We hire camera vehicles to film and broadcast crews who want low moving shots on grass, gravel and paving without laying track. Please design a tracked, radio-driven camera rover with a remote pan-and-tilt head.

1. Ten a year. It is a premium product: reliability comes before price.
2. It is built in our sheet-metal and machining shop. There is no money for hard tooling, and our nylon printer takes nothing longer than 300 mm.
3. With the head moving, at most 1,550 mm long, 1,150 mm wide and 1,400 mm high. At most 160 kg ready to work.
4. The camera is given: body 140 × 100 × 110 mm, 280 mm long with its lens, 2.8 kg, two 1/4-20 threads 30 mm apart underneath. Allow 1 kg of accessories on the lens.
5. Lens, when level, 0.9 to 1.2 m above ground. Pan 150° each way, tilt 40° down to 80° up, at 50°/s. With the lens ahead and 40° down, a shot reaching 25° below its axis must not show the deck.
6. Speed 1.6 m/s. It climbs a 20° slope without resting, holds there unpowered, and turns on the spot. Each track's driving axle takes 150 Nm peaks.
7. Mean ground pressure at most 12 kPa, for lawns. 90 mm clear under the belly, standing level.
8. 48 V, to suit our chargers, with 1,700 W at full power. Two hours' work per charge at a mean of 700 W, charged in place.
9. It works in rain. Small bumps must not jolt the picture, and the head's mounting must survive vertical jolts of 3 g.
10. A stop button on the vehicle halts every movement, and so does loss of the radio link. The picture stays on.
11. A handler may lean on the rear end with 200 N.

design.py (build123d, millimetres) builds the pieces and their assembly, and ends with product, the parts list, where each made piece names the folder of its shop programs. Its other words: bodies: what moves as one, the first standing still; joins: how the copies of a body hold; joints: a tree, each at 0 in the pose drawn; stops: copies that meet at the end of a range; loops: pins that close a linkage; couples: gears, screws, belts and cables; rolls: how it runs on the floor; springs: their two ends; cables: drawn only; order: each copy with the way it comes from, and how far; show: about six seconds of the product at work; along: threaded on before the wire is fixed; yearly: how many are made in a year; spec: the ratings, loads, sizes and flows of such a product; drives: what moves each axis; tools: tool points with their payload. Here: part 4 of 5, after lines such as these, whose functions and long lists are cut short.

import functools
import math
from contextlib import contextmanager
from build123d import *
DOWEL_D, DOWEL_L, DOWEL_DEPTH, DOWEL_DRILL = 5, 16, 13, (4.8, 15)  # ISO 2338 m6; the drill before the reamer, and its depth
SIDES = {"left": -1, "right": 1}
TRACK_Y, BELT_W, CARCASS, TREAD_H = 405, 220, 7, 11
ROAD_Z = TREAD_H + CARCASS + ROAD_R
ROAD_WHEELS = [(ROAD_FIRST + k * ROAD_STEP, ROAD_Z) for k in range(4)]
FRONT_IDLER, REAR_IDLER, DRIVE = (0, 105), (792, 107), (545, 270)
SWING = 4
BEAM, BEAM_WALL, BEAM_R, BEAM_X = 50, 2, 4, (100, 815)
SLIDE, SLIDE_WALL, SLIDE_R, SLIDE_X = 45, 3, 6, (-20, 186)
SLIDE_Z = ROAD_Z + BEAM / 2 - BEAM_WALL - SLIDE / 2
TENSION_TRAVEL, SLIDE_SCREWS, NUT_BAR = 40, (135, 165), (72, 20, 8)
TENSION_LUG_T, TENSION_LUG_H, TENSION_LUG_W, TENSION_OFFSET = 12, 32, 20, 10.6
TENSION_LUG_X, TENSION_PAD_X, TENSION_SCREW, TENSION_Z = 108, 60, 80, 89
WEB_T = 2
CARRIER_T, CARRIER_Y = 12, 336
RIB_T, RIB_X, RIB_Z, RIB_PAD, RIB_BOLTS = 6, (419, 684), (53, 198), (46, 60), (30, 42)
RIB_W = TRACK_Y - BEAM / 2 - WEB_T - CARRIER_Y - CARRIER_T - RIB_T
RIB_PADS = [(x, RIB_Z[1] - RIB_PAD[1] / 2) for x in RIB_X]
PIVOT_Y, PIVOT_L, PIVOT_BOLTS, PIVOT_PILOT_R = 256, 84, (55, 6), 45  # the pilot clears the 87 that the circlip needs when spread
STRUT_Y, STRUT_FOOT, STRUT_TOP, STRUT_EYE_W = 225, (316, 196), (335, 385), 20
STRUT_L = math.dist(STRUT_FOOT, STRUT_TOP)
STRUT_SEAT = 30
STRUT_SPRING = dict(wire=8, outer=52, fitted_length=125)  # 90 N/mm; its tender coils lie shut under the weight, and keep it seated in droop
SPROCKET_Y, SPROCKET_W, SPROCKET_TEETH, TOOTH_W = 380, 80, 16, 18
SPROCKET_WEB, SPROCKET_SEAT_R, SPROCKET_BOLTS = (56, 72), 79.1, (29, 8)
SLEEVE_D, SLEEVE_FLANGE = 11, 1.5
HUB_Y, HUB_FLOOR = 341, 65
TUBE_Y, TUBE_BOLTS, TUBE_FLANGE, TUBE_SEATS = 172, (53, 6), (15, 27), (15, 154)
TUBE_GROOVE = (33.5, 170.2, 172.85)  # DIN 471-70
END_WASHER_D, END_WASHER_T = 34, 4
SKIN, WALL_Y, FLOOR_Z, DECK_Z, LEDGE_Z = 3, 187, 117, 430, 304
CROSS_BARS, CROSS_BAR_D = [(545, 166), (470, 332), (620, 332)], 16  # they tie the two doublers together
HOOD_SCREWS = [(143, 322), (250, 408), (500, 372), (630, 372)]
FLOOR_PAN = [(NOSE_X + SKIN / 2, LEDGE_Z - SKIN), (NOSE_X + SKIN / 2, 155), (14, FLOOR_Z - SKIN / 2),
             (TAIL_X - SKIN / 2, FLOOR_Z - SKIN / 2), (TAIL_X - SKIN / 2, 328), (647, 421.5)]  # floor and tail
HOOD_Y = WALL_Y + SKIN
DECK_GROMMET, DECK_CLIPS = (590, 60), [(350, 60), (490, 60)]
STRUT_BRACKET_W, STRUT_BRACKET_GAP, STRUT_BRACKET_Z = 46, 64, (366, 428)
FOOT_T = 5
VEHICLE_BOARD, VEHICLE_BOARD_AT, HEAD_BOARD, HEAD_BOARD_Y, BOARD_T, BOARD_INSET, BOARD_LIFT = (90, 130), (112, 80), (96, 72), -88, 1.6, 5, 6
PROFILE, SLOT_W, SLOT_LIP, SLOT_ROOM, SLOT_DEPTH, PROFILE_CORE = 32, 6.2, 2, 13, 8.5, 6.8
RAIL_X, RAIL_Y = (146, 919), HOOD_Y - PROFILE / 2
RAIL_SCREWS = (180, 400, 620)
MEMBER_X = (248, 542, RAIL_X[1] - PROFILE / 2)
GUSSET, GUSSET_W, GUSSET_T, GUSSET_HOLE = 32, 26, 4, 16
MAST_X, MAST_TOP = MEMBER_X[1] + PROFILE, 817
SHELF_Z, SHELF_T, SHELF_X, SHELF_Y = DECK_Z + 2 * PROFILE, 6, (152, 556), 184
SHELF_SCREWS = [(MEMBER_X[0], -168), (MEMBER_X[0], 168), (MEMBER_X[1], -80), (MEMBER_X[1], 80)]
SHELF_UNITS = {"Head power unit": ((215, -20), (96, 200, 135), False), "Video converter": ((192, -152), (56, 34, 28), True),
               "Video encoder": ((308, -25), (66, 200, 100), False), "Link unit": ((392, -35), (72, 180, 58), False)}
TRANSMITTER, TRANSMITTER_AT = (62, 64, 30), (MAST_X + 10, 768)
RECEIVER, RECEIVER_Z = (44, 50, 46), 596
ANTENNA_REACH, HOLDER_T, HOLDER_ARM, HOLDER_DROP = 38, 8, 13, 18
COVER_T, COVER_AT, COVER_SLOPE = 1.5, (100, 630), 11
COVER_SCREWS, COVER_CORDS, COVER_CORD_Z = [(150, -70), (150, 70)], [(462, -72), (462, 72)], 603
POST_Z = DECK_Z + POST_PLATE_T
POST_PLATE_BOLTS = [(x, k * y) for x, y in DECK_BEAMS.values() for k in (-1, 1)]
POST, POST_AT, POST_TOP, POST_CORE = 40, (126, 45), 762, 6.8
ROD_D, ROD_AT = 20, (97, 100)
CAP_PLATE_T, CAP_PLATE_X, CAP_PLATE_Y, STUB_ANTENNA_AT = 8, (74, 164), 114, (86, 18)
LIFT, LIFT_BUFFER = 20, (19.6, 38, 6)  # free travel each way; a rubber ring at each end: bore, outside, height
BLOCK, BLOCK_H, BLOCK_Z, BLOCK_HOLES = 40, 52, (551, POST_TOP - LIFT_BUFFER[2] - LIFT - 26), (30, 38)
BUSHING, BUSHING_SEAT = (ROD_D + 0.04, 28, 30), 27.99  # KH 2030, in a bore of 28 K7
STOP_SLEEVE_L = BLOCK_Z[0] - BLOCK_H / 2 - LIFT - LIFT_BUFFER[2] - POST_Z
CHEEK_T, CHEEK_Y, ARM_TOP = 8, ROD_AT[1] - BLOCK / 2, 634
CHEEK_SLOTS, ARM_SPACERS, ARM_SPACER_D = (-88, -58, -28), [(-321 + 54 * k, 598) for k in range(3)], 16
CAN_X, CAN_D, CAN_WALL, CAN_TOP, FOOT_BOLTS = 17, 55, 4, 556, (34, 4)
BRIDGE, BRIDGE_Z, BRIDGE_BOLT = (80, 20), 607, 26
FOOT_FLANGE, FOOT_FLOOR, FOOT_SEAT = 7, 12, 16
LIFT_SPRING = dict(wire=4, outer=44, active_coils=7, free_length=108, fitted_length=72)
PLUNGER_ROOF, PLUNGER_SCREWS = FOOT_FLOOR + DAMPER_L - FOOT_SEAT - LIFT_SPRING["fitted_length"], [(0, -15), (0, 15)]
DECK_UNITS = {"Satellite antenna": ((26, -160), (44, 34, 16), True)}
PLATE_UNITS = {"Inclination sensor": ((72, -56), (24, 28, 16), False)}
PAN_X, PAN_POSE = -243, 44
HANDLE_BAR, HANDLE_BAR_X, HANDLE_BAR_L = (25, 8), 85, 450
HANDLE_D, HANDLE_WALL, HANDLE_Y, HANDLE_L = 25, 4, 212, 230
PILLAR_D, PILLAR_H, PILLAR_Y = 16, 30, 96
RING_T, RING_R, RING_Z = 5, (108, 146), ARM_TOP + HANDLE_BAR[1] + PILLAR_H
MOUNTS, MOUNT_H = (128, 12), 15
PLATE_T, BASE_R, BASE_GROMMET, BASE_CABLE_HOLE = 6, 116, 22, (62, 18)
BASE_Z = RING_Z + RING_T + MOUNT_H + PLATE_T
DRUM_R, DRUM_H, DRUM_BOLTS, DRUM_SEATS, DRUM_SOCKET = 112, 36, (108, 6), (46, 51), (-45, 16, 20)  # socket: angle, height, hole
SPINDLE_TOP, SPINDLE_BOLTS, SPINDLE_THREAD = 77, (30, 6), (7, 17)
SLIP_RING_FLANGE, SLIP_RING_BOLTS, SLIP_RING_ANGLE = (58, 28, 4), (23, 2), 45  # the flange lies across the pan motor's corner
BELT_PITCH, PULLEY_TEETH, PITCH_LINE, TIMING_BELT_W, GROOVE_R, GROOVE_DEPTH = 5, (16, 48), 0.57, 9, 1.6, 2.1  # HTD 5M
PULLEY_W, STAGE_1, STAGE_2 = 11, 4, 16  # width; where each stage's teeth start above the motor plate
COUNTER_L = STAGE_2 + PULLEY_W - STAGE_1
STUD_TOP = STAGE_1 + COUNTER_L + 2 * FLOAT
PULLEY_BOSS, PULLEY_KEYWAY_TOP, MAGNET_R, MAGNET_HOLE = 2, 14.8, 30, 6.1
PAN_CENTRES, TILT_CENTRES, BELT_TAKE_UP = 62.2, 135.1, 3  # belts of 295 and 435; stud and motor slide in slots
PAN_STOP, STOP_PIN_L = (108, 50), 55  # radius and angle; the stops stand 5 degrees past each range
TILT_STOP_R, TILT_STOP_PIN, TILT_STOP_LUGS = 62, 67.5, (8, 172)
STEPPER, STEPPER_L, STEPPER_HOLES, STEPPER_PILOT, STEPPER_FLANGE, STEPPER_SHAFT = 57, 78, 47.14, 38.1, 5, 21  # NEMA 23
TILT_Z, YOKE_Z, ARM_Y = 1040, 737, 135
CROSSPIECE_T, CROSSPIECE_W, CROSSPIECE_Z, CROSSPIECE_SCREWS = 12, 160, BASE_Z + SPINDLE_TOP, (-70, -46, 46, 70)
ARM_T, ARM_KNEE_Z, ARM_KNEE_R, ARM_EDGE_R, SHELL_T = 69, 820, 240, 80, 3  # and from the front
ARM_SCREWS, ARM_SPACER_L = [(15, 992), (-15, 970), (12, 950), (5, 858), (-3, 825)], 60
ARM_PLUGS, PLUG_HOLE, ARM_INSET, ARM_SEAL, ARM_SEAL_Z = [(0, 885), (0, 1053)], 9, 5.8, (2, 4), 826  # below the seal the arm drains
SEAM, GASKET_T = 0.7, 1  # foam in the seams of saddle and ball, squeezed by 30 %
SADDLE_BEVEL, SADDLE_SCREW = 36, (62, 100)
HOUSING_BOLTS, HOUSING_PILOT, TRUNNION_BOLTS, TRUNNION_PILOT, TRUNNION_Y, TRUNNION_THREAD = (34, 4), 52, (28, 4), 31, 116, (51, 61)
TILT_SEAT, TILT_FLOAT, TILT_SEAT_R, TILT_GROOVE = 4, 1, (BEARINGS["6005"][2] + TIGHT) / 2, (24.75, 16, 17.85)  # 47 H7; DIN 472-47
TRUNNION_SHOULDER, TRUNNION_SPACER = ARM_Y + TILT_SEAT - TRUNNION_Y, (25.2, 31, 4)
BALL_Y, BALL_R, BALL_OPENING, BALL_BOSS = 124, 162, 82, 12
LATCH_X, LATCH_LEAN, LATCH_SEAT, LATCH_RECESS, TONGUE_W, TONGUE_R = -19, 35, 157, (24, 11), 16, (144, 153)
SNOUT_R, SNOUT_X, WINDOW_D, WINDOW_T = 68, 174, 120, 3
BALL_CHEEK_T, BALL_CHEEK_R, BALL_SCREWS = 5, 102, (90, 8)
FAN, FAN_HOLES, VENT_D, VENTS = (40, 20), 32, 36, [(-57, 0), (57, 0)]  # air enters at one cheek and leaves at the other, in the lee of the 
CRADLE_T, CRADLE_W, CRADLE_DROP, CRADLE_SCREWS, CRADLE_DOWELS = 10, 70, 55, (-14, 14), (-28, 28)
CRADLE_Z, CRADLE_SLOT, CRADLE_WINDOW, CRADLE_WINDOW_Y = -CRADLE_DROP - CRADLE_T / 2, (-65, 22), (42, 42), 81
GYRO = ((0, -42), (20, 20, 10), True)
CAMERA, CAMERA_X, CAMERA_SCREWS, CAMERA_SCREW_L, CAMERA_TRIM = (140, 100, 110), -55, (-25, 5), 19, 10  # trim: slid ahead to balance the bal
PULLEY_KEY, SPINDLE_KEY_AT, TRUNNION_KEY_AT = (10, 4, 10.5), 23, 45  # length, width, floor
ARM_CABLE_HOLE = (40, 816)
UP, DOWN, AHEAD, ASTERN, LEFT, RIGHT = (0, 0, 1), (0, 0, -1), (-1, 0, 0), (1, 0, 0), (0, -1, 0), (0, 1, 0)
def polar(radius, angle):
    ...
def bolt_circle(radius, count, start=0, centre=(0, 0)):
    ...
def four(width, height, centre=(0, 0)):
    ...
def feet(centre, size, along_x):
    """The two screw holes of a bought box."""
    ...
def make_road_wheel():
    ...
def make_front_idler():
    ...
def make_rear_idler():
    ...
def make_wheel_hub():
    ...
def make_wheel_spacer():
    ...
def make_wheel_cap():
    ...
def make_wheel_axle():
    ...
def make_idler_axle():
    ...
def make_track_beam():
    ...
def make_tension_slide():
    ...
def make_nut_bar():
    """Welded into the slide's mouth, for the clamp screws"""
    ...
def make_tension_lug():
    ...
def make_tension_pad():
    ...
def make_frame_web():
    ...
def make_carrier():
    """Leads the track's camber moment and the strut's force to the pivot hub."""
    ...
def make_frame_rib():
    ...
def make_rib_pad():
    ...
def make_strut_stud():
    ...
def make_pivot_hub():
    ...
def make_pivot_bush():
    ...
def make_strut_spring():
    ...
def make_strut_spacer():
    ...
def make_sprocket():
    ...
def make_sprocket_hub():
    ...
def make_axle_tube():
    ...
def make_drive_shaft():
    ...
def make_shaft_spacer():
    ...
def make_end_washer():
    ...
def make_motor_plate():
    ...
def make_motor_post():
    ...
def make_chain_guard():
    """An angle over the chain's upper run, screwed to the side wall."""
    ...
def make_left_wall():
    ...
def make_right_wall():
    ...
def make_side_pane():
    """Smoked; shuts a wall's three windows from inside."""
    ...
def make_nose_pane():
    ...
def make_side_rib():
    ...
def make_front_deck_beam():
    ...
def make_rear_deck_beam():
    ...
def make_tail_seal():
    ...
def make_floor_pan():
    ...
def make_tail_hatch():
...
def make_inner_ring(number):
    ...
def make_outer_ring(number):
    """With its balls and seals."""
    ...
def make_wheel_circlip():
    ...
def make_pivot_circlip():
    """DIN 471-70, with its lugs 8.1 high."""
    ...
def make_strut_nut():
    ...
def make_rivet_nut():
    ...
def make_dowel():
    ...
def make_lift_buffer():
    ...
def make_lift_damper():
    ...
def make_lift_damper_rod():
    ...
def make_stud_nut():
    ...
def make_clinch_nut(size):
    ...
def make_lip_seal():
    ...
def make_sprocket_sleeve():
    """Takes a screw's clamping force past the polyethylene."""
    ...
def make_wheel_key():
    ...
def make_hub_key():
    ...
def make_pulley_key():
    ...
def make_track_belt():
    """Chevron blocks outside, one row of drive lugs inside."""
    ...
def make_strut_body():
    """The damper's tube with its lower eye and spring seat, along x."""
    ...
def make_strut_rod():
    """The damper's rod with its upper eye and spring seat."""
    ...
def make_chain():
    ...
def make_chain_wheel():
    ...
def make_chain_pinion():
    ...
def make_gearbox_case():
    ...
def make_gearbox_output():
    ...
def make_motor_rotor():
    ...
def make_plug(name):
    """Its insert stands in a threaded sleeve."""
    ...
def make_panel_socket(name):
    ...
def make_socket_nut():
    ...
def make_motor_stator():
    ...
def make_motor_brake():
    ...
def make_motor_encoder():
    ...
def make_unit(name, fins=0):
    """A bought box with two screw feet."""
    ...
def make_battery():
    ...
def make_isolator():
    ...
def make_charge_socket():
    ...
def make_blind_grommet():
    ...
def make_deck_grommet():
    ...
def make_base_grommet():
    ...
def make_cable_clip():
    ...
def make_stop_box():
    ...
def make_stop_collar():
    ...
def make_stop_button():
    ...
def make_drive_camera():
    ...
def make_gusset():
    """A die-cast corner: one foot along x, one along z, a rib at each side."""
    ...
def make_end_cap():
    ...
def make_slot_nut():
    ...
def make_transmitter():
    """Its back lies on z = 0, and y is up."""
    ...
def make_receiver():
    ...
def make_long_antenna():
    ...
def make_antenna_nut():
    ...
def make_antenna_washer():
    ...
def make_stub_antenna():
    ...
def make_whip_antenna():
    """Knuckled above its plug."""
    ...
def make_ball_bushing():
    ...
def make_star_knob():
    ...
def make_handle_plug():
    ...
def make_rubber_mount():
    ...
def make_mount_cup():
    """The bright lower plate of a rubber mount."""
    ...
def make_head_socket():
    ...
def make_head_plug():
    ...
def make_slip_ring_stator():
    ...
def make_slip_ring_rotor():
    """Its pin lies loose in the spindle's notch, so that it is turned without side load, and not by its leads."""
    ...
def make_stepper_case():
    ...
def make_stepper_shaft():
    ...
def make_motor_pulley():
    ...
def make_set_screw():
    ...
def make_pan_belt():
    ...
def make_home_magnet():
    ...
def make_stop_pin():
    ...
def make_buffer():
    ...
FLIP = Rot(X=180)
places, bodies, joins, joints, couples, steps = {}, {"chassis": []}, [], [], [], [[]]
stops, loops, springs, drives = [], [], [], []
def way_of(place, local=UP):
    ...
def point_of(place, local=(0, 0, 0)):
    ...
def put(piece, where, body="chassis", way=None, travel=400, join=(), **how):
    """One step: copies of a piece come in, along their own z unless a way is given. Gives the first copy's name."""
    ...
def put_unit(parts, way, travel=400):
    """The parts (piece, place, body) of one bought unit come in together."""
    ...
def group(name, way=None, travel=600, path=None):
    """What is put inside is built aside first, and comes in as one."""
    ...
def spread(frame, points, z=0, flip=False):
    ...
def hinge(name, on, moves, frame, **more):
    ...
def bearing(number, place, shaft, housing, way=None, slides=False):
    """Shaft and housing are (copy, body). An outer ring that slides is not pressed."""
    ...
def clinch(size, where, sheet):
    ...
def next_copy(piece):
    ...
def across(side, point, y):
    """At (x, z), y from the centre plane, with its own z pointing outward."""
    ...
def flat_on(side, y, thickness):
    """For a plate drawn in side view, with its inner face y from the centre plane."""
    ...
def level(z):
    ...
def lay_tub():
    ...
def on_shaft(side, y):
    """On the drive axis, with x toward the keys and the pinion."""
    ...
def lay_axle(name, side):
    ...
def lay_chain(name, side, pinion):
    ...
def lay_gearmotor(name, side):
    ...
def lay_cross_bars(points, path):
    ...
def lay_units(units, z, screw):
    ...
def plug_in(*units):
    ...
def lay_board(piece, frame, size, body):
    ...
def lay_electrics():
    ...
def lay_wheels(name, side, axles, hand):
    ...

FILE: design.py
def lay_track(name, side):
    """The swinging frame with its inner wheels; then the belt from the side, the outer wheels and the sprocket."""
    body, out, inward, y = f"{name} frame", (0, side, 0), (0, -side, 0), side * TRACK_Y
    with group(f"{name} track frame", out):
        beam = put("Track beam", Pos(0, y, ROAD_Z), body)
        axles = [put("Wheel axle", across(side, p, TRACK_Y), body, join=("weld", beam)) for p in ROAD_WHEELS]  # MAG
        axles.append(put("Idler axle", across(side, REAR_IDLER, TRACK_Y), body, UP, join=("weld", beam)))
        lug = Plane((TENSION_LUG_X, y + side * BEAM / 2, TENSION_Z), x_dir=out, z_dir=ASTERN).location
        put("Tension lug", lug, body, out, join=("weld", beam))
        web = put("Frame web", flat_on(side, TRACK_Y - BEAM / 2 - WEB_T, WEB_T), body, UP, join=("weld", beam))
        for x, z in RIB_PADS:
            middle = Pos(x, side * (TRACK_Y - BEAM / 2 - WEB_T - RIB_W / 2), sum(RIB_Z) / 2)
            rib = put("Frame rib", middle * Plane.YZ.location, body, inward, join=("weld", web))
            put("Rib pad", across(side, (x, z), CARRIER_Y + CARRIER_T), body, inward, join=("weld", rib))
        with group(f"{name} slide", AHEAD):
            slide = put("Tension slide", Pos(0, y, SLIDE_Z), body)
            put("Nut bar", Pos(0, y, SLIDE_Z + SLIDE / 2 - SLIDE_WALL - NUT_BAR[2]), body, ASTERN, join=("weld", slide))
            axles.append(put("Idler axle", across(side, FRONT_IDLER, TRACK_Y), body, UP, join=("weld", slide)))
            put("Tension pad", Plane((TENSION_PAD_X, y + side * SLIDE / 2, TENSION_Z), x_dir=out, z_dir=ASTERN).location, body, out, join=("weld", slide))
        thrust = lug * Pos(X=TENSION_OFFSET) * Rot(Z=90)
        with group(f"{name} tension screw", path=[(48.2, 0, 0), (0, side * 100, 0)]):
            put("Tension screw", thrust * level(TENSION_PAD_X + TENSION_LUG_T + TENSION_SCREW - TENSION_LUG_X), body)
            put("Jam nut", thrust * level(TENSION_LUG_T), body, AHEAD)
        with group(f"{name} carrier", inward):
            hub = put("Pivot hub", across(side, DRIVE, PIVOT_Y), body)
            put("Pivot bush", across(side, DRIVE, PIVOT_Y), body, inward, join=("press", hub))
            put("Pivot bush", across(side, DRIVE, PIVOT_Y + PIVOT_L) * FLIP, body, out, join=("press", hub))
            put("Carrier", flat_on(side, CARRIER_Y, CARRIER_T), body, out)
            put("Button screw M8x25", spread(across(side, DRIVE, CARRIER_Y + CARRIER_T), bolt_circle(*PIVOT_BOLTS)), body)
            put("Strut stud", across(side, STRUT_FOOT, CARRIER_Y) * FLIP, body)
            put("Stud nut", across(side, STRUT_FOOT, CARRIER_Y + CARRIER_T), body)
        put("Button screw M6x20", [across(side, p, CARRIER_Y) * FLIP for pad in RIB_PADS for p in four(*RIB_BOLTS, pad)], body)
        put("Button screw M6x10", across(side, STRUT_FOOT, TRACK_Y - BEAM / 2), body)
        wheels = lay_wheels(name, side, axles, "inner")
        lay_strut(name, side)
    put("Pivot circlip", across(side, DRIVE, TUBE_Y + TUBE_GROOVE[1]), join=("snap", f"Axle tube-{1 + (side > 0)}"))
    turning, hub = f"{name} sprocket", on_shaft(side, HUB_Y)
    put("Sprocket hub", hub, turning)
    put("End washer", hub * level(HUB_FLOOR), turning)
    put("Cap screw M8x20", hub * level(HUB_FLOOR + END_WASHER_T), turning)
    belt = put("Track belt", flat_on(side, TRACK_Y, 0), body, out)
    wheels += lay_wheels(name, side, axles, "outer")
    sprocket = put("Sprocket", across(side, DRIVE, SPROCKET_Y), turning)
    for piece, z in (("Sprocket sleeve", 0), ("Cap screw M8x35", SLEEVE_FLANGE)):
        put(piece, spread(across(side, DRIVE, SPROCKET_Y + SPROCKET_WEB[1]), bolt_circle(*SPROCKET_BOLTS), z), turning)
    put("Flange screw M8x16", spread(level(ROAD_Z + BEAM / 2), [(x, y) for x in SLIDE_SCREWS]), body, travel=30)  # once the tension screw has drawn the belt tight
    hinge(f"{name} swing", "chassis", body, across(-1, DRIVE, -side * (PIVOT_Y + 42)), range=[-SWING, SWING])  # up to the bump stops inside the strut
    couples.extend({"follows": joint, "drive": f"{name} drive", "between": [wheel, sprocket], "belt": belt} for joint, wheel in wheels)


def lay_strut(name, side):
    lean = math.degrees(math.atan2(STRUT_TOP[1] - STRUT_FOOT[1], STRUT_TOP[0] - STRUT_FOOT[0]))
    frame = across(-1, STRUT_FOOT, -side * STRUT_Y) * Rot(Z=lean)
    tube, rod = f"{name} damper", f"{name} damper rod"
    seat = frame * Pos(X=STRUT_SEAT) * Rot(Y=90)
    _, _, spring = put_unit([("Strut body", frame, tube), ("Strut rod", frame, rod), ("Strut spring", seat, tube)], (0, -side, 0), 100)
    put("Flange screw M8x16", across(side, STRUT_FOOT, STRUT_Y - STRUT_EYE_W / 2 - 0.2) * FLIP, f"{name} frame", travel=100)
    put("Strut spacer", across(side, STRUT_TOP, STRUT_Y - STRUT_BRACKET_GAP / 2), way=(0, -side, 0), travel=40)
    put("Strut spacer", across(side, STRUT_TOP, STRUT_Y + STRUT_BRACKET_GAP / 2) * FLIP, way=(0, side, 0), travel=40)
    hinge(tube, f"{name} frame", tube, frame, range=[-10, 10])
    joints.append({"name": rod, "type": "slide", "on": tube, "moves": rod, "at": point_of(frame, (100, 0, 0)), "axis": way_of(seat), "range": [-18, 18]})
    loops.append({"between": [rod, "chassis"], "at": point_of(frame, (STRUT_L, 0, 0)), "axis": [0, 1, 0]})
    springs.append({"copy": spring, "from": [tube, point_of(seat)], "to": [rod, point_of(seat, (0, 0, STRUT_SPRING["fitted_length"]))]})


def slot_nuts(screws, way, grip=GUSSET_T):
    """Nuts slid along a profile's slot, each under the place of its screw."""
    for screw in sorted(screws, key=lambda place: place.position.dot(Vector(way))):
        nut = Plane(point_of(screw, (0, 0, -grip - SLOT_LIP)), x_dir=way, z_dir=way_of(screw))
        put("Slot nut", nut.location, way=way, travel=900)


def lay_gusset(corner):
    """The corner's x and z lie along the two profiles' faces. Gives the places of its screws."""
    return [corner * Pos(GUSSET_HOLE, 0, GUSSET_T), corner * Pos(GUSSET_T, 0, GUSSET_HOLE) * Rot(Y=90)]


def lay_rear_frame():
    rail_top = DECK_Z + PROFILE
    corners = {side: [Pos(x - PROFILE / 2, side * RAIL_Y, rail_top) * Rot(Z=180) for x in MEMBER_X] for side in (-1, 1)}
    mast_corner = Pos(MAST_X + PROFILE / 2, RAIL_Y, rail_top)
    mast_brace = Pos(MAST_X - PROFILE / 2, RAIL_Y, SHELF_Z) * Rot(Z=180)
    mast_face = across(-1, (MAST_X, 0), PROFILE / 2 - RAIL_Y)
    for side in (-1, 1):
        screws = spread(level(DECK_Z - SKIN), [(x, side * RAIL_Y) for x in RAIL_SCREWS], flip=True)
        put("Rail", Plane((RAIL_X[0], side * RAIL_Y, DECK_Z + PROFILE / 2), x_dir=(0, 0, side), z_dir=ASTERN).location, way=UP)
        slot_nuts(screws, ASTERN, SKIN)
        put("Button screw M5x10", screws, travel=200)
        slot_nuts([lay_gusset(corner)[0] for corner in corners[side] + [mast_corner] * (side > 0)], ASTERN)
    shelf_screws = spread(level(SHELF_Z + SHELF_T), SHELF_SCREWS)
    for k, x in reversed(list(enumerate(MEMBER_X))):
        member = put("Cross member", Plane((x, -HOOD_Y, rail_top + PROFILE / 2), x_dir=DOWN, z_dir=(0, 1, 0)).location, way=UP)
        slot_nuts([lay_gusset(corners[side][k])[1] for side in (-1, 1)], (0, 1, 0))
        for side in (-1, 1):
            put("Gusset", corners[side][k])
            for screw in lay_gusset(corners[side][k]):
                put("Button screw M5x12", screw, travel=40)
            if x == MEMBER_X[-1]:
                put("End cap", across(side, (x, rail_top + PROFILE / 2), HOOD_Y), join=("press", member))
    slot_nuts(shelf_screws, (0, -1, 0), SHELF_T)
    put("Mast", Pos(MAST_X, RAIL_Y, rail_top) * Rot(Z=180))
    slot_nuts([lay_gusset(corner)[1] for corner in (mast_corner, mast_brace)], UP)
    slot_nuts(lay_gusset(mast_brace)[:1], RIGHT)
    for corner in (mast_corner, mast_brace):
        put("Gusset", corner)
        for screw in lay_gusset(corner):
            put("Button screw M5x12", screw, travel=40)
    radio_screws = spread(mast_face, [(0, z + k * half) for z, half in ((RECEIVER_Z, 15), (TRANSMITTER_AT[1], TRANSMITTER[1] / 2)) for k in (-1, 1)], GUSSET_T)
    slot_nuts(radio_screws, UP)
    put("Receiver", mast_face * Pos(Y=RECEIVER_Z))
    radio = mast_face * Pos(TRANSMITTER_AT[0] - MAST_X, TRANSMITTER_AT[1])
    put("Transmitter", radio)
    put("Button screw M5x12", radio_screws)
    middle = Pos(*point_of(radio, (0, 0, TRANSMITTER[2] / 2)))
    put("Whip antenna", [middle * Pos(x, 0, TRANSMITTER[1] / 2 + 12) * Rot(Z=turn) for x, turn in ((-16, 75), (16, -25))])
    holder = middle * Pos(X=TRANSMITTER[0] / 2)
    put("Antenna holder", holder, way=ASTERN)
    put("Button screw M4x16", spread(holder * Plane.YZ.location, [(0, -24), (0, 24)], HOLDER_T))
    put("Long antenna", holder * Pos(ANTENNA_REACH, 0, HOLDER_ARM - HOLDER_DROP))
    put("Antenna washer", holder * Pos(ANTENNA_REACH, 0, -HOLDER_DROP) * FLIP, travel=60)
    put("Antenna nut", holder * Pos(ANTENNA_REACH, 0, -HOLDER_DROP - 2) * FLIP, travel=60)
    with group("shelf", path=[(0, 0, 12), (0, -500, 0)]):
        put("Shelf", level(SHELF_Z))
        for piece, unit in SHELF_UNITS.items():
            put(piece, Pos(*unit[0], SHELF_Z + SHELF_T))
            put("Flange screw M4x16", spread(level(SHELF_Z), feet(*unit), flip=True))
            put("Lock nut M4", spread(level(SHELF_Z + SHELF_T + FOOT_T), feet(*unit)))
    put("Flange screw M5x12", shelf_screws)
    plug_in("Transmitter", "Receiver", *SHELF_UNITS)


def lay_deck():
    with group("deck", UP):
        hood = put("Hood", Pos())
        for name, side in SIDES.items():
            out, middle = (0, side, 0), Pos(STRUT_TOP[0], side * STRUT_Y)
            put(f"{name.title()} corner panel", Pos(Y=side * HOOD_Y), way=out, join=("weld", hood))  # TIG
            bracket = put("Strut bracket", middle * level(STRUT_TOP[1]), way=out, join=("weld", hood))
            put("Strut gusset", [middle * Plane.YZ.location * level(k * (STRUT_BRACKET_W + SKIN) / 2) for k in (-1, 1)], way=out, join=("weld", bracket, hood))
        put("Deck grommet", Pos(*DECK_GROMMET, DECK_Z), join=("snap", hood))
        lay_rear_frame()
        clinch(4, spread(level(DECK_Z - SKIN), feet(*DECK_UNITS["Satellite antenna"]), flip=True), hood)
        lay_units(DECK_UNITS, DECK_Z, "Button screw M4x10")
        put("Cable clip", spread(level(DECK_Z - SKIN), DECK_CLIPS, flip=True), travel=200, join=("glue", hood))
        put("Tail seal", Pos(FLOOR_PAN[-1][0], 0, DECK_Z - SKIN) * FLIP, travel=200, join=("glue", hood))
    for side in (-1, 1):
        put("Button screw M6x10", [across(side, p, HOOD_Y) for p in HOOD_SCREWS], travel=60)
        put("Cap screw M12x100", across(side, STRUT_TOP, STRUT_Y + STRUT_BRACKET_GAP / 2 + SKIN))


def lay_lift():
    """Built on a bench. The rods' screws are tightened last, with the arm run to that end."""
    with group("lift", UP):
        put("Post plate", level(DECK_Z))
        lay_units(PLATE_UNITS, POST_Z, "Button screw M4x12")
        foot = put("Spring foot", Pos(CAN_X, 0, POST_Z))
        put("Cap screw M5x16", spread(level(POST_Z + FOOT_FLANGE), bolt_circle(*FOOT_BOLTS, 45, (CAN_X, 0))))
        floor = Pos(CAN_X, 0, POST_Z + FOOT_FLOOR)
        put_unit([("Lift damper", floor, "chassis"), ("Lift damper rod", floor, "arm")], UP)
        put("Spring can", Pos(CAN_X, 0, POST_Z + FOOT_FLANGE), join=("glue", foot))
        put("Post", spread(level(POST_Z), both_sides(POST_AT)))
        put("Countersunk screw M8x25", spread(level(DECK_Z), both_sides(POST_AT), flip=True))
        rods = {point: put("Guide rod", Pos(*point, POST_Z)) for point in both_sides(ROD_AT)}
        for point, rod in rods.items():
            put("Stop sleeve", Pos(*point, POST_Z), join=("glue", rod))
            put("Lift buffer", Pos(*point, POST_Z + STOP_SLEEVE_L), join=("press", rod))
        put("Cap screw M8x25", spread(level(DECK_Z), rods, flip=True))
        lay_arm()
        for point, rod in rods.items():
            put("Lift buffer", Pos(*point, POST_TOP - LIFT_BUFFER[2]), join=("press", rod))
        put("Cap plate", level(POST_TOP))
        put("Countersunk screw M8x25", spread(level(POST_TOP + CAP_PLATE_T), both_sides(POST_AT)))
        put("Button screw M8x25", spread(level(POST_TOP + CAP_PLATE_T), rods))
        put("Stub antenna", Pos(*STUB_ANTENNA_AT, POST_TOP + CAP_PLATE_T))
    put("Button screw M8x30", spread(level(POST_Z), POST_PLATE_BOLTS))


def lay_arm():
    seat = Pos(CAN_X, 0, POST_Z + FOOT_SEAT)
    top = seat * level(LIFT_SPRING["fitted_length"])
    spring = put("Lift spring", seat)
    put("Plunger", top, "arm")
    pan = Pos(X=PAN_X)
    with group("arm", UP):
        for side in (-1, 1):
            with group(f"cheek {side}", (0, side, 0)):
                put("Arm cheek", flat_on(side, CHEEK_Y - CHEEK_T, CHEEK_T), "arm")
                for z in BLOCK_Z:
                    with group(f"block {side} {z}", (0, side, 0)):
                        block = put("Bearing block", across(side, (ROD_AT[0], z), CHEEK_Y), "arm")
                        put("Ball bushing", Pos(ROD_AT[0], side * ROD_AT[1], z - BUSHING[2] / 2), "arm", join=("press", block))
                put("Button screw M5x14", [across(side, p, CHEEK_Y - CHEEK_T) * FLIP for p in block_screws()], "arm")
            if side < 0:
                put("Arm bridge", Pos(CAN_X, 0, BRIDGE_Z), "arm")
                put("Arm spacer", [across(1, p, CHEEK_T - CHEEK_Y) for p in ARM_SPACERS], "arm")
            put("Button screw M8x25", [across(side, p, CHEEK_Y) for p in cheek_bolts()], "arm")
        bar_top = ARM_TOP + HANDLE_BAR[1]
        pillars = four(2 * HANDLE_BAR_X, 2 * PILLAR_Y)
        put("Handle bar", spread(pan, [(-HANDLE_BAR_X, 0), (HANDLE_BAR_X, 0)], ARM_TOP), "arm")
        put("Cap screw M5x20", spread(pan, four(2 * HANDLE_BAR_X, 2 * CHEEK_Y - CHEEK_T), bar_top), "arm")
        for place in spread(pan, both_sides((0, HANDLE_Y)), bar_top + HANDLE_D / 2):
            handle = put("Handle", place, "arm")
            for turn in (-90, 90):
                put("Handle plug", place * Rot(Y=turn) * level(HANDLE_L / 2), "arm", travel=60, join=("press", handle))
        put("Star knob", spread(pan, four(2 * HANDLE_BAR_X, 2 * HANDLE_Y), ARM_TOP, flip=True), "arm")
        put("Pillar", spread(pan, pillars, bar_top), "arm")
        put("Button screw M6x20", spread(pan, pillars, ARM_TOP, flip=True), "arm")
        put("Isolator ring", pan * level(RING_Z), "arm")
        put("Button screw M6x16", spread(pan, pillars, RING_Z + RING_T), "arm")
        for place in spread(pan, bolt_circle(*MOUNTS), RING_Z + RING_T):
            put_unit([("Rubber mount", place, "arm"), ("Mount cup", place, "arm")], UP)
    put("Cap screw M5x30", spread(Pos(X=CAN_X), PLUNGER_SCREWS, BRIDGE_Z + BRIDGE[1] / 2), "arm")
    joints.append({"name": "lift", "type": "slide", "on": "chassis", "moves": "arm", "at": [ROD_AT[0], -ROD_AT[1], ARM_TOP], "axis": UP, "range": [-LIFT, LIFT]})
    stops.append({"joint": "lift", "at": -LIFT, "between": ["Bearing block-1", "Lift buffer-1"]})
    stops.append({"joint": "lift", "at": LIFT, "between": ["Bearing block-2", "Lift buffer-3"]})
    springs.append({"copy": spring, "from": ["chassis", point_of(seat)], "to": ["arm", point_of(top)]})


BASE = Pos(PAN_X, 0, BASE_Z)
YOKE = Pos(X=PAN_X) * Rot(Z=PAN_POSE)
BALL = YOKE * level(TILT_Z)


def lay_stepper(name, face, motor_at, counter_at, body, belt):
    """A motor behind a plate, and the first belt stage to the counter pulley on its face. Gives that pulley."""
    motor, counter = face * Pos(*motor_at), face * Pos(*counter_at)
    rotor, idler_body = f"{name} rotor", f"{name} counter"
    with group(f"{name} motor", way_of(face, DOWN)):
        case, shaft = put_unit([("Stepper case", motor * level(-PLATE_T), body), ("Stepper shaft", motor * level(-PLATE_T), rotor)], way_of(face, DOWN))
        small = put("Motor pulley", motor * level(STAGE_1), rotor)
        put("Set screw", motor * Pos(9.5, 0, STAGE_1 + PULLEY_W / 2) * Rot(Y=90), rotor)
    corners = four(STEPPER_HOLES, STEPPER_HOLES)
    behind_flange = spread(motor, corners, -PLATE_T - STEPPER_FLANGE, flip=True)
    if name == "pan":  # the screws' heads are on the side that stays open
        put("Nut plate", motor, body)
        put("Cap screw M4x14", behind_flange, body)
    else:
        put("Square nut", behind_flange, body)
        put("Flange screw M4x16", spread(motor, corners), body)
    stud = put("Counter stud", counter, body)
    put("Flange screw M5x16", counter * level(-PLATE_T) * FLIP, body)
    first = lay_belt(belt, face, counter_at, motor_at, STAGE_1, body, hook=30)
    with group(idler_body, way_of(face)):
        pulley = put("Counter pulley", counter * level(STAGE_1), idler_body)
        bearing("688", counter * level(STAGE_1), (stud, body), (pulley, idler_body), way_of(face, DOWN))
        bearing("688", counter * level(STAGE_1 + COUNTER_L - 5), (stud, body), (pulley, idler_body))
    hinge(rotor, body, rotor, motor * level(-30))
    hinge(idler_body, body, idler_body, counter * level(STAGE_2))
    # 1.2 N m holding and 0.75 N m running, through 3 x 3 at 90 %
    drives.append({"joint": name, "by": [case, shaft], "rated": 6, "peak": 9, "speed": 60, "brake": False})
    return pulley, {"follows": rotor, "drive": idler_body, "between": [small, pulley], "belt": first}


def lay_belt(piece, face, large, small, stage, body, hook=0):
    """Endless, slipped on from the side while stud and motor are slack; hook: how far it is drawn in under a flange."""
    heading = math.degrees(math.atan2(small[1] - large[1], small[0] - large[0]))
    place = face * Pos(*large, stage + (PULLEY_W - TIMING_BELT_W) / 2) * Rot(Z=heading)
    return put(piece, place, body, path=[way_of(place, (hook, 0, 0))] * bool(hook) + [way_of(place, (0, 0, 100))])


def lay_second_stage(piece, face, output_at, counter_at, body):
    belt = lay_belt(piece, face, output_at, counter_at, STAGE_2, body)
    put("Belt guide", face * Pos(*counter_at, STUD_TOP), body)
    put("Button screw M5x10", face * Pos(*counter_at, STUD_TOP + 1), body)
    return belt


def lay_pan():
    turning = BASE * Rot(Z=PAN_POSE)
    with group("pan base", UP):
        plate = put("Base plate", BASE * level(-PLATE_T), "arm")
        put("Base grommet", BASE * Pos(*BASE_CABLE_HOLE), "arm", join=("snap", plate))
        counter, first_stage = lay_stepper("pan", BASE, PAN_MOTOR_AT, PAN_COUNTER_AT, "arm", "Pan belt")
        put("Home sensor", BASE * Pos(*HOME_SENSOR[0]), "arm")
        put("Button screw M4x10", spread(BASE, feet(*HOME_SENSOR), FOOT_T), "arm")
        belt = lay_second_stage("Pan belt", BASE, (0, 0), PAN_COUNTER_AT, "arm")
        with group("pan drum", UP):  # its pulley comes down into the belt, which is guided through the windows
            drum, spindle = put("Pan drum", BASE, "arm"), next_copy("Pan spindle")
            bearing("6008", BASE * level(DRUM_SEATS[1]), (spindle, "yoke"), (drum, "arm"))
            put("Pan spacer", BASE * level(DRUM_SEATS[0]), "yoke", DOWN)
            bearing("6008", BASE * level(DRUM_SEATS[0]) * FLIP, (spindle, "yoke"), (drum, "arm"))
            put("Pan spindle", turning, "yoke")
            put("Spindle washer", turning * level(STAGE_2 + PULLEY_W + PULLEY_BOSS), "yoke", DOWN)
            put("Pulley key", turning * Pos(PULLEY_KEY[2], 0, SPINDLE_KEY_AT), "yoke", way_of(turning, ASTERN), 30, ("press", spindle))
            pulley = put("Output pulley", turning * level(STAGE_2), "yoke", DOWN)
            put("Home magnet", BASE * Pos(*HOME_SENSOR[0], STAGE_2), "yoke", DOWN, join=("glue", pulley))
            put("Shaft nut", turning * level(STAGE_2) * FLIP, "yoke")
            put("Head socket", BASE * SOCKET_PLACE, "arm")
            put("Cap screw M4x8", BASE * Pos(*polar(*PAN_STOP), DRUM_H), "arm")  # its head is the pan stop
        put("Button screw M4x16", spread(BASE, bolt_circle(*DRUM_BOLTS, 45), -PLATE_T, flip=True), "arm")
        # The rotor's leads go up the spindle before their plug housings are fitted, and its pin is turned into the notch.
        flange = BASE * level(-PLATE_T) * Rot(Z=SLIP_RING_ANGLE)
        put_unit([("Slip ring stator", flange, "arm"), ("Slip ring rotor", turning * level(-PLATE_T), "yoke")], DOWN)
        put("Button screw M4x10", spread(flange, bolt_circle(*SLIP_RING_BOLTS), -SLIP_RING_FLANGE[2], flip=True), "arm")
        put("Drum lid", BASE, "arm")
        for place in LID_SCREW_PLACES:
            put("Black screw M4x10", BASE * place, "arm")
    put("Cap screw M5x12", spread(BASE, bolt_circle(*MOUNTS)), "arm")
    put("Head plug", BASE * SOCKET_PLACE * level(6), "arm", travel=30)
    hinge("pan", "arm", "yoke", BASE * level(DRUM_SEATS[0]), range=[10 - PAN_POSE, 350 - PAN_POSE])  # 170 each way from straight ahead
    couples.extend([{"follows": "pan counter", "drive": "pan", "between": [counter, pulley], "belt": belt}, first_stage])


def lay_ball():
    cradle = put("Cradle", BALL * level(-CRADLE_DROP - CRADLE_T), "ball")
    put("Gyro", BALL * Pos(*GYRO[0], -CRADLE_DROP - CRADLE_T) * FLIP, "ball")
    put("Button screw M4x12", spread(BALL, feet(*GYRO), -CRADLE_DROP - CRADLE_T - FOOT_T, flip=True), "ball")
    cheeks = {side: BALL * Rot(Z=90 + 90 * side) * across(-1, (0, 0), BALL_Y) for side in (-1, 1)}
    for side, face in cheeks.items():
        put("Dowel", spread(face, [(x, CRADLE_Z) for x in CRADLE_DOWELS], BALL_CHEEK_T - DOWEL_L), "ball", join=("press", cradle))
        with group(f"ball cheek {side}", way_of(face)):
            trunnion = put("Trunnion", BALL * across(side, (0, 0), TRUNNION_Y), "ball")
            cheek = put("Ball cheek", face, "ball")
            put("Button screw M5x12", spread(face, bolt_circle(*TRUNNION_BOLTS, 45), BALL_CHEEK_T), "ball")
            put("Cap screw M5x6", face * Pos(*polar(TILT_STOP_R, TILT_STOP_PIN), BALL_CHEEK_T), "ball")  # the tilt stop; on the driven side it only shuts its hole
            put("V ring", face * level(BALL_CHEEK_T), "ball", join=("press", trunnion))
            put("Vent mesh", spread(face, VENTS, BALL_CHEEK_T), "ball", join=("glue", cheek))
            if side > 0:
                put("Fan", spread(face, VENTS, flip=True), "ball")
                put("Cap screw M3x25", spread(face, fan_screws(), -FAN[1], flip=True), "ball")
        put("Countersunk screw M5x16", spread(face, [(x, CRADLE_Z) for x in CRADLE_SCREWS], BALL_CHEEK_T), "ball")
    halves = (BALL, BALL * FLIP)
    with group("rear shell", way_of(BALL, AHEAD)):
        upper = put("Rear shell", BALL, "ball")
        lower = put("Rear shell", BALL * FLIP, "ball", join=("glue", upper))
        put("Dome", BALL, "ball", way_of(BALL, AHEAD), join=("glue", upper, lower))
        for quarter, half in zip((upper, lower), halves):
            put("Seam gasket", half * Plane.YZ.location * level(-SEAM / 2), "ball", join=("glue", quarter))
    for side, face in cheeks.items():
        put("Tapping screw 4.2x16", spread(face, [p for p in ball_screws() if p[0] * side > 0], BALL_CHEEK_T), "ball")


def lay_camera():
    """With the ball in the yoke, as for a change of lens or card."""
    put("Camera", BALL * Pos(X=CAMERA_TRIM), "ball", way_of(BALL, ASTERN))
    put("Camera screw", spread(BALL, [(x + CAMERA_TRIM, 0) for x in CAMERA_SCREWS], -CRADLE_DROP - CRADLE_T, flip=True), "ball",
        path=[(0, 0, -25), way_of(BALL, (300, 0, 0))])
    latches = [half * latch * Pos(X=LATCH_X) for half in (BALL, BALL * FLIP) for latch in LATCHES]
    with group("front shell", way_of(BALL, ASTERN)):
        upper = put("Front shell", BALL, "ball")
        lower = put("Front shell", BALL * FLIP, "ball", join=("glue", upper))
        for latch, quarter in zip(latches, (upper, upper, lower, lower)):
            put("Insert", latch * level(TONGUE_R[1]), "ball", join=("press", quarter))  # heat-set
        put("Window", BALL * Pos(X=SNOUT_X - WINDOW_T) * Rot(Y=90), "ball", join=("glue", upper, lower))
    for latch in latches:
        put("Flange screw M4x12", latch * level(LATCH_SEAT), "ball", travel=30)

def lay_yoke():
    deck = YOKE * level(CROSSPIECE_Z + CROSSPIECE_T)
    faces = {side: YOKE * Rot(Z=90 + 90 * side) * across(-1, (0, 0), ARM_Y + PLATE_T) for side in (-1, 1)}
    counter_at, motor_at = (0, TILT_Z - TILT_CENTRES), (0, TILT_Z - 2 * TILT_CENTRES)
    with group("crosspiece", UP):
        crosspiece, tip = put("Crosspiece", YOKE * level(CROSSPIECE_Z), "yoke"), YOKE * Pos(*polar(*PAN_STOP), BASE_Z + DRUM_H + 0.7)
        pin = put("Stop pin", tip, "yoke", DOWN, join=("press", crosspiece))
        put("Buffer", tip, "yoke", DOWN, join=("glue", pin))
        for face in faces.values():
            put("Dowel", spread(face, ARM_DOWELS, -DOWEL_L), "yoke", join=("press", crosspiece))
    put("Cap screw M5x20", spread(deck, bolt_circle(*SPINDLE_BOLTS)), "yoke")
    lay_board("Head board", deck * Pos(Y=HEAD_BOARD_Y), HEAD_BOARD, "yoke")
    covers = [put("Saddle cover", YOKE * Rot(Z=180), "yoke")]
    put("Saddle gasket", YOKE * Plane.YZ.location * level(-SEAM / 2), "yoke", travel=30, join=("glue", *covers))
    covers.append(put("Saddle cover", YOKE, "yoke", path=[way_of(YOKE, (2, 0, 0)), (0, 0, 300)]))
    put("Cap screw M4x40", spread(deck, four(2 * SADDLE_SCREW[0], 2 * SADDLE_SCREW[1]), 30), "yoke")
    for k, (side, face) in enumerate(faces.items()):
        axis = face * Pos(0, TILT_Z)
        put("Saddle end gasket", face * level(-PLATE_T - SEAM), "yoke", travel=30, join=("glue", *covers))
        with group(f"yoke arm {k + 1}", way_of(face), 150):
            plate = put("Arm plate", face * level(-PLATE_T), "yoke")
            housing = put("Tilt housing", axis * level(-PLATE_T), "yoke")
            put("Button screw M5x10", spread(axis, bolt_circle(*HOUSING_BOLTS, 45), 5), "yoke")
            put("Hole plug", spread(face, ARM_ACCESS), "yoke", join=("press", plate))
            put("Arm seal", face * level(-(PLATE_T + ARM_SEAL[1]) / 2), "yoke", join=("glue", plate))
            if side > 0:
                put("Tilt shim", axis * level(TILT_SEAT - TILT_FLOAT - PLATE_T), "yoke")
            bearing("6005", axis * level(TILT_SEAT - PLATE_T), (f"Trunnion-{k + 1}", "ball"), (housing, "yoke"), slides=True)
            if side > 0:
                put("Tilt circlip", axis * level(TILT_GROOVE[1] - PLATE_T), "yoke", join=("snap", housing))
                counter, first_stage = lay_stepper("tilt", face, motor_at, counter_at, "yoke", "Tilt belt")
            else:
                put("Base grommet", face * Pos(*ARM_CABLE_HOLE), "yoke", join=("snap", plate))
                for lug in spread(face, TILT_LUGS_AT, -PLATE_T, flip=True):
                    screw = put("Cap screw M5x6", lug, "yoke")
                    put("Buffer", lug, "yoke", join=("press", screw))
        put("Button screw M5x16", spread(face, [(x, CROSSPIECE_Z + CROSSPIECE_T / 2) for x in CROSSPIECE_SCREWS]), "yoke", travel=100)
        shaft = BALL * across(side, (0, 0), ARM_Y + PLATE_T)
        if side < 0:
            with group("ball", way_of(face, DOWN)):
                lay_ball()
        put("Trunnion spacer", shaft * level(STAGE_2 - PULLEY_BOSS - TRUNNION_SPACER[2]), "ball")
        if side < 0:
            put("Encoder ring", shaft * level(STAGE_2 - PULLEY_BOSS), "ball")
            put("Read head", face * Pos(*READ_HEAD[0]), "yoke")
            put("Button screw M4x10", spread(face, feet(*READ_HEAD), FOOT_T), "yoke")
        else:
            key = BALL * across(side, (0, 0), TRUNNION_Y + TRUNNION_KEY_AT) * Pos(X=PULLEY_KEY[2])
            put("Pulley key", key, "ball", way_of(key, ASTERN), 30, ("press", "Trunnion-2"))
            pulley = put("Output pulley", shaft * level(STAGE_2 + PULLEY_W) * FLIP, "ball", way_of(face))
            belt = lay_second_stage("Tilt belt", face, (0, TILT_Z), counter_at, "yoke")
        put("Shaft nut", shaft * level(STAGE_2 + PULLEY_W), "ball")
        for place in spread(face, ARM_SCREWS):
            put("Cover spacer", place, "yoke", travel=100)
        cover = put("Arm cover", face * level(-PLATE_T), "yoke", travel=100)
        put("Hole plug", spread(face, ARM_PLUGS, ARM_T - PLATE_T), "yoke", travel=60, join=("press", cover))
        put("Black screw M4x10", spread(face, ARM_SCREWS, ARM_T - PLATE_T), "yoke", travel=60)
    hinge("tilt", "yoke", "ball", BALL * Rot(X=90), range=[-45, 90])
    couples.extend([{"follows": "tilt counter", "drive": "tilt", "between": [counter, pulley], "belt": belt}, first_stage])


def lay_out():
    lay_tub()
    for name, side in SIDES.items():
        lay_axle(name, side)
    pinions = {name: lay_gearmotor(name, side) for name, side in SIDES.items()}
    lay_cross_bars(CROSS_BARS[:1], [(0, 0, 45), (-60, 0, 50), (0, 0, 300)])
    for name, side in SIDES.items():
        lay_chain(name, side, pinions[name])
    lay_cross_bars(CROSS_BARS[1:], [(0, 0, 300)])
    lay_electrics()
    for name, side in SIDES.items():
        lay_track(name, side)
    lay_deck()
    lay_lift()
    lay_pan()
    lay_yoke()
    lay_camera()
    put("Rain cover", COVER_PLACE, way=UP)
    put("Flange screw M5x10", spread(level(POST_TOP + CAP_PLATE_T + COVER_T), COVER_SCREWS))


lay_out()

if __name__ == "__main__":
    def copies(piece, shape):
        return [place * shape for place in places[piece]]

    assembly = Compound(children=[
        *copies("Floor pan", make_floor_pan()),  # Floor pan
        *copies("Left wall", make_left_wall()),  # Left wall
        *copies("Right wall", make_right_wall()),  # Right wall
        *copies("Bulkhead", make_bulkhead()),  # Bulkhead
        *copies("Front deck beam", make_front_deck_beam()),  # Front deck beam
        *copies("Rear deck beam", make_rear_deck_beam()),  # Rear deck beam
        *copies("Rivet nut", make_rivet_nut()),  # Rivet nut
        *copies("Side rib", make_side_rib()),  # Side rib
        *copies("Nose pane", make_nose_pane()),  # Nose pane
        *copies("Countersunk screw M4x12", make_countersunk_screw(4, 12)),  # Countersunk screw M4x12
        *copies("Side pane", make_side_pane()),  # Side pane
        *copies("Bumper", make_bumper()),  # Bumper
        *copies("Bumper bracket", make_bumper_bracket()),  # Bumper bracket
        *copies("Bumper gusset", make_bumper_gusset()),  # Bumper gusset
        *copies("Tow eye", make_tow_eye()),  # Tow eye
        *copies("Button screw M8x16", make_button_screw(8, 16)),  # Button screw M8x16
        *copies("Lock nut M8", make_lock_nut(8)),  # Lock nut M8
        *copies("Blind grommet", make_blind_grommet()),  # Blind grommet
        *copies("Clinch nut M6", make_clinch_nut(6)),  # Clinch nut M6
        *copies("Drive camera", make_drive_camera()),  # Drive camera
        *copies("Button screw M4x12", make_button_screw(4, 12)),  # Button screw M4x12
        *copies("Stop box", make_stop_box()),  # Stop box
        *copies("Stop collar", make_stop_collar()),  # Stop collar
        *copies("Stop button", make_stop_button()),  # Stop button
        *copies("Axle tube", make_axle_tube()),  # Axle tube
        *copies("Inner ring 6205", make_inner_ring("6205")),  # Inner ring 6205
        *copies("Outer ring 6205", make_outer_ring("6205")),  # Outer ring 6205
        *copies("Drive shaft", make_drive_shaft()),  # Drive shaft
        *copies("Lip seal", make_lip_seal()),  # Lip seal
        *copies("Wall doubler", make_wall_doubler()),  # Wall doubler
        *copies("Strut nut", make_strut_nut()),  # Strut nut
        *copies("Cap screw M8x25", make_cap_screw(8, 25)),  # Cap screw M8x25
        *copies("Shaft spacer", make_shaft_spacer()),  # Shaft spacer
        *copies("Wheel key", make_wheel_key()),  # Wheel key
        *copies("Hub key", make_hub_key()),  # Hub key
        *copies("Cross bar", make_cross_bar()),  # Cross bar
        *copies("Button screw M8x25", make_button_screw(8, 25)),  # Button screw M8x25
        *copies("Motor plate", make_motor_plate()),  # Motor plate
        *copies("Gearbox case", make_gearbox_case()),  # Gearbox case
        *copies("Gearbox output", make_gearbox_output()),  # Gearbox output
        *copies("Motor stator", make_motor_stator()),  # Motor stator
        *copies("Motor rotor", make_motor_rotor()),  # Motor rotor
        *copies("Motor brake", make_motor_brake()),  # Motor brake
        *copies("Motor encoder", make_motor_encoder()),  # Motor encoder
        *copies("Cap screw M6x16", make_cap_screw(6, 16)),  # Cap screw M6x16
        *copies("Chain pinion", make_chain_pinion()),  # Chain pinion
        *copies("End washer", make_end_washer()),  # End washer
        *copies("Cap screw M8x20", make_cap_screw(8, 20)),  # Cap screw M8x20
        *copies("Motor post", make_motor_post()),  # Motor post
        *copies("Flange screw M8x16", make_flange_screw(8, 16)),  # Flange screw M8x16
        *copies("Chain wheel", make_chain_wheel()),  # Chain wheel
        *copies("Chain", make_chain()),  # Chain
        *copies("Chain guard", make_chain_guard()),  # Chain guard
        *copies("Clinch nut M4", make_clinch_nut(4)),  # Clinch nut M4
        *copies("Button screw M4x8", make_button_screw(4, 8)),  # Button screw M4x8
        *copies("Battery tray", make_battery_tray()),  # Battery tray
        *copies("Battery pad", make_battery_pad()),  # Battery pad
        *copies("Motor driver", make_unit("Motor driver", fins=7)),  # Motor driver
        *copies("Button screw M4x10", make_button_screw(4, 10)),  # Button screw M4x10
        *copies("Contactor", make_unit("Contactor")),  # Contactor
        *copies("Fuse holder", make_unit("Fuse holder")),  # Fuse holder
        *copies("Converter 24 V", make_unit("Converter 24 V", fins=7)),  # Converter 24 V
        *copies("Converter 12 V", make_unit("Converter 12 V", fins=7)),  # Converter 12 V
        *copies("Board spacer", make_board_spacer()),  # Board spacer
        *copies("Vehicle board", make_vehicle_board()),  # Vehicle board
        *copies("Control gasket", make_control_gasket()),  # Control gasket
        *copies("Socket nut", make_socket_nut()),  # Socket nut
        *copies("Control cover", make_control_cover()),  # Control cover
        *copies("Signal socket", make_panel_socket("Signal socket")),  # Signal socket
        *copies("Stop socket", make_panel_socket("Stop socket")),  # Stop socket
        *copies("Coil socket", make_panel_socket("Coil socket")),  # Coil socket
        *copies("Supply socket", make_panel_socket("Supply socket")),  # Supply socket
        *copies("Cap screw M3x6", make_cap_screw(3, 6)),  # Cap screw M3x6
        *copies("Belly seal", make_belly_seal()),  # Belly seal
        *copies("Battery", make_battery()),  # Battery
        *copies("Power plug", make_plug("Power plug")),  # Power plug
        *copies("Minus plug", make_plug("Minus plug")),  # Minus plug
        *copies("Motor plug", make_plug("Motor plug")),  # Motor plug
        *copies("Signal plug", make_plug("Signal plug")),  # Signal plug
        *copies("Battery plug", make_plug("Battery plug")),  # Battery plug
        *copies("Supply plug", make_plug("Supply plug")),  # Supply plug
        *copies("Link plug", make_plug("Link plug")),  # Link plug
        *copies("Coil plug", make_plug("Coil plug")),  # Coil plug
        *copies("Stop plug", make_plug("Stop plug")),  # Stop plug
        *copies("Video plug", make_plug("Video plug")),  # Video plug
        *copies("Antenna plug", make_plug("Antenna plug")),  # Antenna plug
        *copies("Belly plate", make_belly_plate()),  # Belly plate
        *copies("Button screw M6x16", make_button_screw(6, 16)),  # Button screw M6x16
        *copies("Tail hatch", make_tail_hatch()),  # Tail hatch
        *copies("Isolator", make_isolator()),  # Isolator
        *copies("Lock nut M4", make_lock_nut(4)),  # Lock nut M4
        *copies("Charge socket", make_charge_socket()),  # Charge socket
        *copies("Button screw M6x10", make_button_screw(6, 10)),  # Button screw M6x10
        *copies("Track beam", make_track_beam()),  # Track beam
        *copies("Wheel axle", make_wheel_axle()),  # Wheel axle
        *copies("Idler axle", make_idler_axle()),  # Idler axle
        *copies("Tension lug", make_tension_lug()),  # Tension lug
        *copies("Frame web", make_frame_web()),  # Frame web
        *copies("Frame rib", make_frame_rib()),  # Frame rib
        *copies("Rib pad", make_rib_pad()),  # Rib pad
        *copies("Tension slide", make_tension_slide()),  # Tension slide
        *copies("Nut bar", make_nut_bar()),  # Nut bar
        *copies("Tension pad", make_tension_pad()),  # Tension pad
        *copies("Tension screw", make_tension_screw()),  # Tension screw
        *copies("Jam nut", make_jam_nut()),  # Jam nut
        *copies("Pivot hub", make_pivot_hub()),  # Pivot hub
        *copies("Pivot bush", make_pivot_bush()),  # Pivot bush
        *copies("Carrier", make_carrier()),  # Carrier
        *copies("Strut stud", make_strut_stud()),  # Strut stud
        *copies("Stud nut", make_stud_nut()),  # Stud nut
        *copies("Button screw M6x20", make_button_screw(6, 20)),  # Button screw M6x20
        *copies("Road wheel", make_road_wheel()),  # Road wheel
        *copies("Wheel hub", make_wheel_hub()),  # Wheel hub
        *copies("Wheel spacer", make_wheel_spacer()),  # Wheel spacer
        *copies("Inner ring 6902", make_inner_ring("6902")),  # Inner ring 6902
        *copies("Outer ring 6902", make_outer_ring("6902")),  # Outer ring 6902
        *copies("Wheel circlip", make_wheel_circlip()),  # Wheel circlip
        *copies("Wheel cap", make_wheel_cap()),  # Wheel cap
        *copies("Rear idler", make_rear_idler()),  # Rear idler
        *copies("Front idler", make_front_idler()),  # Front idler
        *copies("Strut body", make_strut_body()),  # Strut body
        *copies("Strut rod", make_strut_rod()),  # Strut rod
        *copies("Strut spring", make_strut_spring()),  # Strut spring
        *copies("Pivot circlip", make_pivot_circlip()),  # Pivot circlip
        *copies("Sprocket hub", make_sprocket_hub()),  # Sprocket hub
        *copies("Sprocket", make_sprocket()),  # Sprocket
        *copies("Sprocket sleeve", make_sprocket_sleeve()),  # Sprocket sleeve
        *copies("Cap screw M8x35", make_cap_screw(8, 35)),  # Cap screw M8x35
        *copies("Hood", make_hood()),  # Hood
        *copies("Left corner panel", make_left_corner_panel()),  # Left corner panel
        *copies("Strut bracket", make_strut_bracket()),  # Strut bracket
        *copies("Strut gusset", make_strut_gusset()),  # Strut gusset
        *copies("Tail seal", make_tail_seal()),  # Tail seal
        *copies("Right corner panel", make_right_corner_panel()),  # Right corner panel
        *copies("Deck grommet", make_deck_grommet()),  # Deck grommet
        *copies("Rail", make_rail()),  # Rail
        *copies("Slot nut", make_slot_nut()),  # Slot nut
        *copies("Button screw M5x10", make_button_screw(5, 10)),  # Button screw M5x10
        *copies("Cross member", make_cross_member()),  # Cross member
        *copies("Gusset", make_gusset()),  # Gusset
        *copies("Button screw M5x12", make_button_screw(5, 12)),  # Button screw M5x12
        *copies("End cap", make_end_cap()),  # End cap
        *copies("Mast", make_mast()),  # Mast
        *copies("Receiver", make_receiver()),  # Receiver
        *copies("Transmitter", make_transmitter()),  # Transmitter
        *copies("Whip antenna", make_whip_antenna()),  # Whip antenna
        *copies("Antenna holder", make_antenna_holder()),  # Antenna holder
        *copies("Button screw M4x16", make_button_screw(4, 16)),  # Button screw M4x16
        *copies("Long antenna", make_long_antenna()),  # Long antenna
        *copies("Antenna washer", make_antenna_washer()),  # Antenna washer
        *copies("Antenna nut", make_antenna_nut()),  # Antenna nut
        *copies("Shelf", make_shelf()),  # Shelf
        *copies("Head power unit", make_unit("Head power unit")),  # Head power unit
        *copies("Flange screw M4x16", make_flange_screw(4, 16)),  # Flange screw M4x16
        *copies("Video converter", make_unit("Video converter")),  # Video converter
        *copies("Video encoder", make_unit("Video encoder", fins=7)),  # Video encoder
        *copies("Link unit", make_unit("Link unit")),  # Link unit
        *copies("Flange screw M5x12", make_flange_screw(5, 12)),  # Flange screw M5x12
        *copies("Post plate", make_post_plate()),  # Post plate
        *copies("Satellite antenna", make_unit("Satellite antenna")),  # Satellite antenna
        *copies("Cable clip", make_cable_clip()),  # Cable clip
        *copies("Inclination sensor", make_unit("Inclination sensor")),  # Inclination sensor
        *copies("Spring foot", make_spring_foot()),  # Spring foot
        *copies("Cap screw M5x16", make_cap_screw(5, 16)),  # Cap screw M5x16
        *copies("Spring can", make_spring_can()),  # Spring can
        *copies("Post", make_post()),  # Post
        *copies("Guide rod", make_guide_rod()),  # Guide rod
        *copies("Stop sleeve", make_stop_sleeve()),  # Stop sleeve
        *copies("Lift buffer", make_lift_buffer()),  # Lift buffer
        *copies("Lift damper", make_lift_damper()),  # Lift damper
        *copies("Lift damper rod", make_lift_damper_rod()),  # Lift damper rod
        *copies("Button screw M8x30", make_button_screw(8, 30)),  # Button screw M8x30
        *copies("Strut spacer", make_strut_spacer()),  # Strut spacer
        *copies("Cap screw M12x100", make_cap_screw(12, 100)),  # Cap screw M12x100
        *copies("Track belt", make_track_belt()),  # Track belt
        *copies("Lift spring", make_lift_spring()),  # Lift spring
        *copies("Arm cheek", make_arm_cheek()),  # Arm cheek
        *copies("Bearing block", make_bearing_block()),  # Bearing block
        *copies("Ball bushing", make_ball_bushing()),  # Ball bushing
        *copies("Button screw M5x14", make_button_screw(5, 14)),  # Button screw M5x14
        *copies("Arm bridge", make_arm_bridge()),  # Arm bridge
        *copies("Arm spacer", make_arm_spacer()),  # Arm spacer
        *copies("Plunger", make_plunger()),  # Plunger
        *copies("Cap screw M5x30", make_cap_screw(5, 30)),  # Cap screw M5x30
        *copies("Handle bar", make_handle_bar()),  # Handle bar
        *copies("Cap screw M5x20", make_cap_screw(5, 20)),  # Cap screw M5x20
        *copies("Handle", make_handle()),  # Handle
        *copies("Handle plug", make_handle_plug()),  # Handle plug
        *copies("Star knob", make_star_knob()),  # Star knob
        *copies("Pillar", make_pillar()),  # Pillar
        *copies("Isolator ring", make_isolator_ring()),  # Isolator ring
        *copies("Rubber mount", make_rubber_mount()),  # Rubber mount
        *copies("Mount cup", make_mount_cup()),  # Mount cup
        *copies("Cap plate", make_cap_plate()),  # Cap plate
        *copies("Countersunk screw M8x25", make_countersunk_screw(8, 25)),  # Countersunk screw M8x25
        *copies("Stub antenna", make_stub_antenna()),  # Stub antenna
        *copies("Base plate", make_base_plate()),  # Base plate
        *copies("Base grommet", make_base_grommet()),  # Base grommet
        *copies("Stepper case", make_stepper_case()),  # Stepper case
        *copies("Stepper shaft", make_stepper_shaft()),  # Stepper shaft
        *copies("Square nut", make_square_nut()),  # Square nut
        *copies("Nut plate", make_nut_plate()),  # Nut plate
        *copies("Cap screw M4x14", make_cap_screw(4, 14)),  # Cap screw M4x14
        *copies("Flange screw M4x12", make_flange_screw(4, 12)),  # Flange screw M4x12
        *copies("Motor pulley", make_motor_pulley()),  # Motor pulley
        *copies("Set screw", make_set_screw()),  # Set screw
        *copies("Counter stud", make_counter_stud()),  # Counter stud
        *copies("Flange screw M5x16", make_flange_screw(5, 16)),  # Flange screw M5x16
        *copies("Counter pulley", make_counter_pulley()),  # Counter pulley
        *copies("Inner ring 688", make_inner_ring("688")),  # Inner ring 688
        *copies("Outer ring 688", make_outer_ring("688")),  # Outer ring 688
        *copies("Belt guide", make_belt_guide()),  # Belt guide
        *copies("Pan belt", make_pan_belt()),  # Pan belt
        *copies("Home sensor", make_unit("Home sensor")),  # Home sensor
        *copies("Pan drum", make_pan_drum()),  # Pan drum
        *copies("Drum lid", make_drum_lid()),  # Drum lid
        *copies("Pan spacer", make_pan_spacer()),  # Pan spacer
        *copies("Inner ring 6008", make_inner_ring("6008")),  # Inner ring 6008
        *copies("Outer ring 6008", make_outer_ring("6008")),  # Outer ring 6008
        *copies("Pan spindle", make_pan_spindle()),  # Pan spindle
        *copies("Spindle washer", make_spindle_washer()),  # Spindle washer
        *copies("Pulley key", make_pulley_key()),  # Pulley key
        *copies("Output pulley", make_output_pulley()),  # Output pulley
        *copies("Home magnet", make_home_magnet()),  # Home magnet
        *copies("Shaft nut", make_shaft_nut()),  # Shaft nut
        *copies("Slip ring stator", make_slip_ring_stator()),  # Slip ring stator
        *copies("Slip ring rotor", make_slip_ring_rotor()),  # Slip ring rotor
        *copies("Head socket", make_head_socket()),  # Head socket
        *copies("Cap screw M4x8", make_cap_screw(4, 8)),  # Cap screw M4x8
        *copies("Cap screw M5x12", make_cap_screw(5, 12)),  # Cap screw M5x12
        *copies("Head plug", make_head_plug()),  # Head plug
        *copies("Crosspiece", make_crosspiece()),  # Crosspiece
        *copies("Dowel", make_dowel()),  # Dowel
        *copies("Stop pin", make_stop_pin()),  # Stop pin
        *copies("Buffer", make_buffer()),  # Buffer
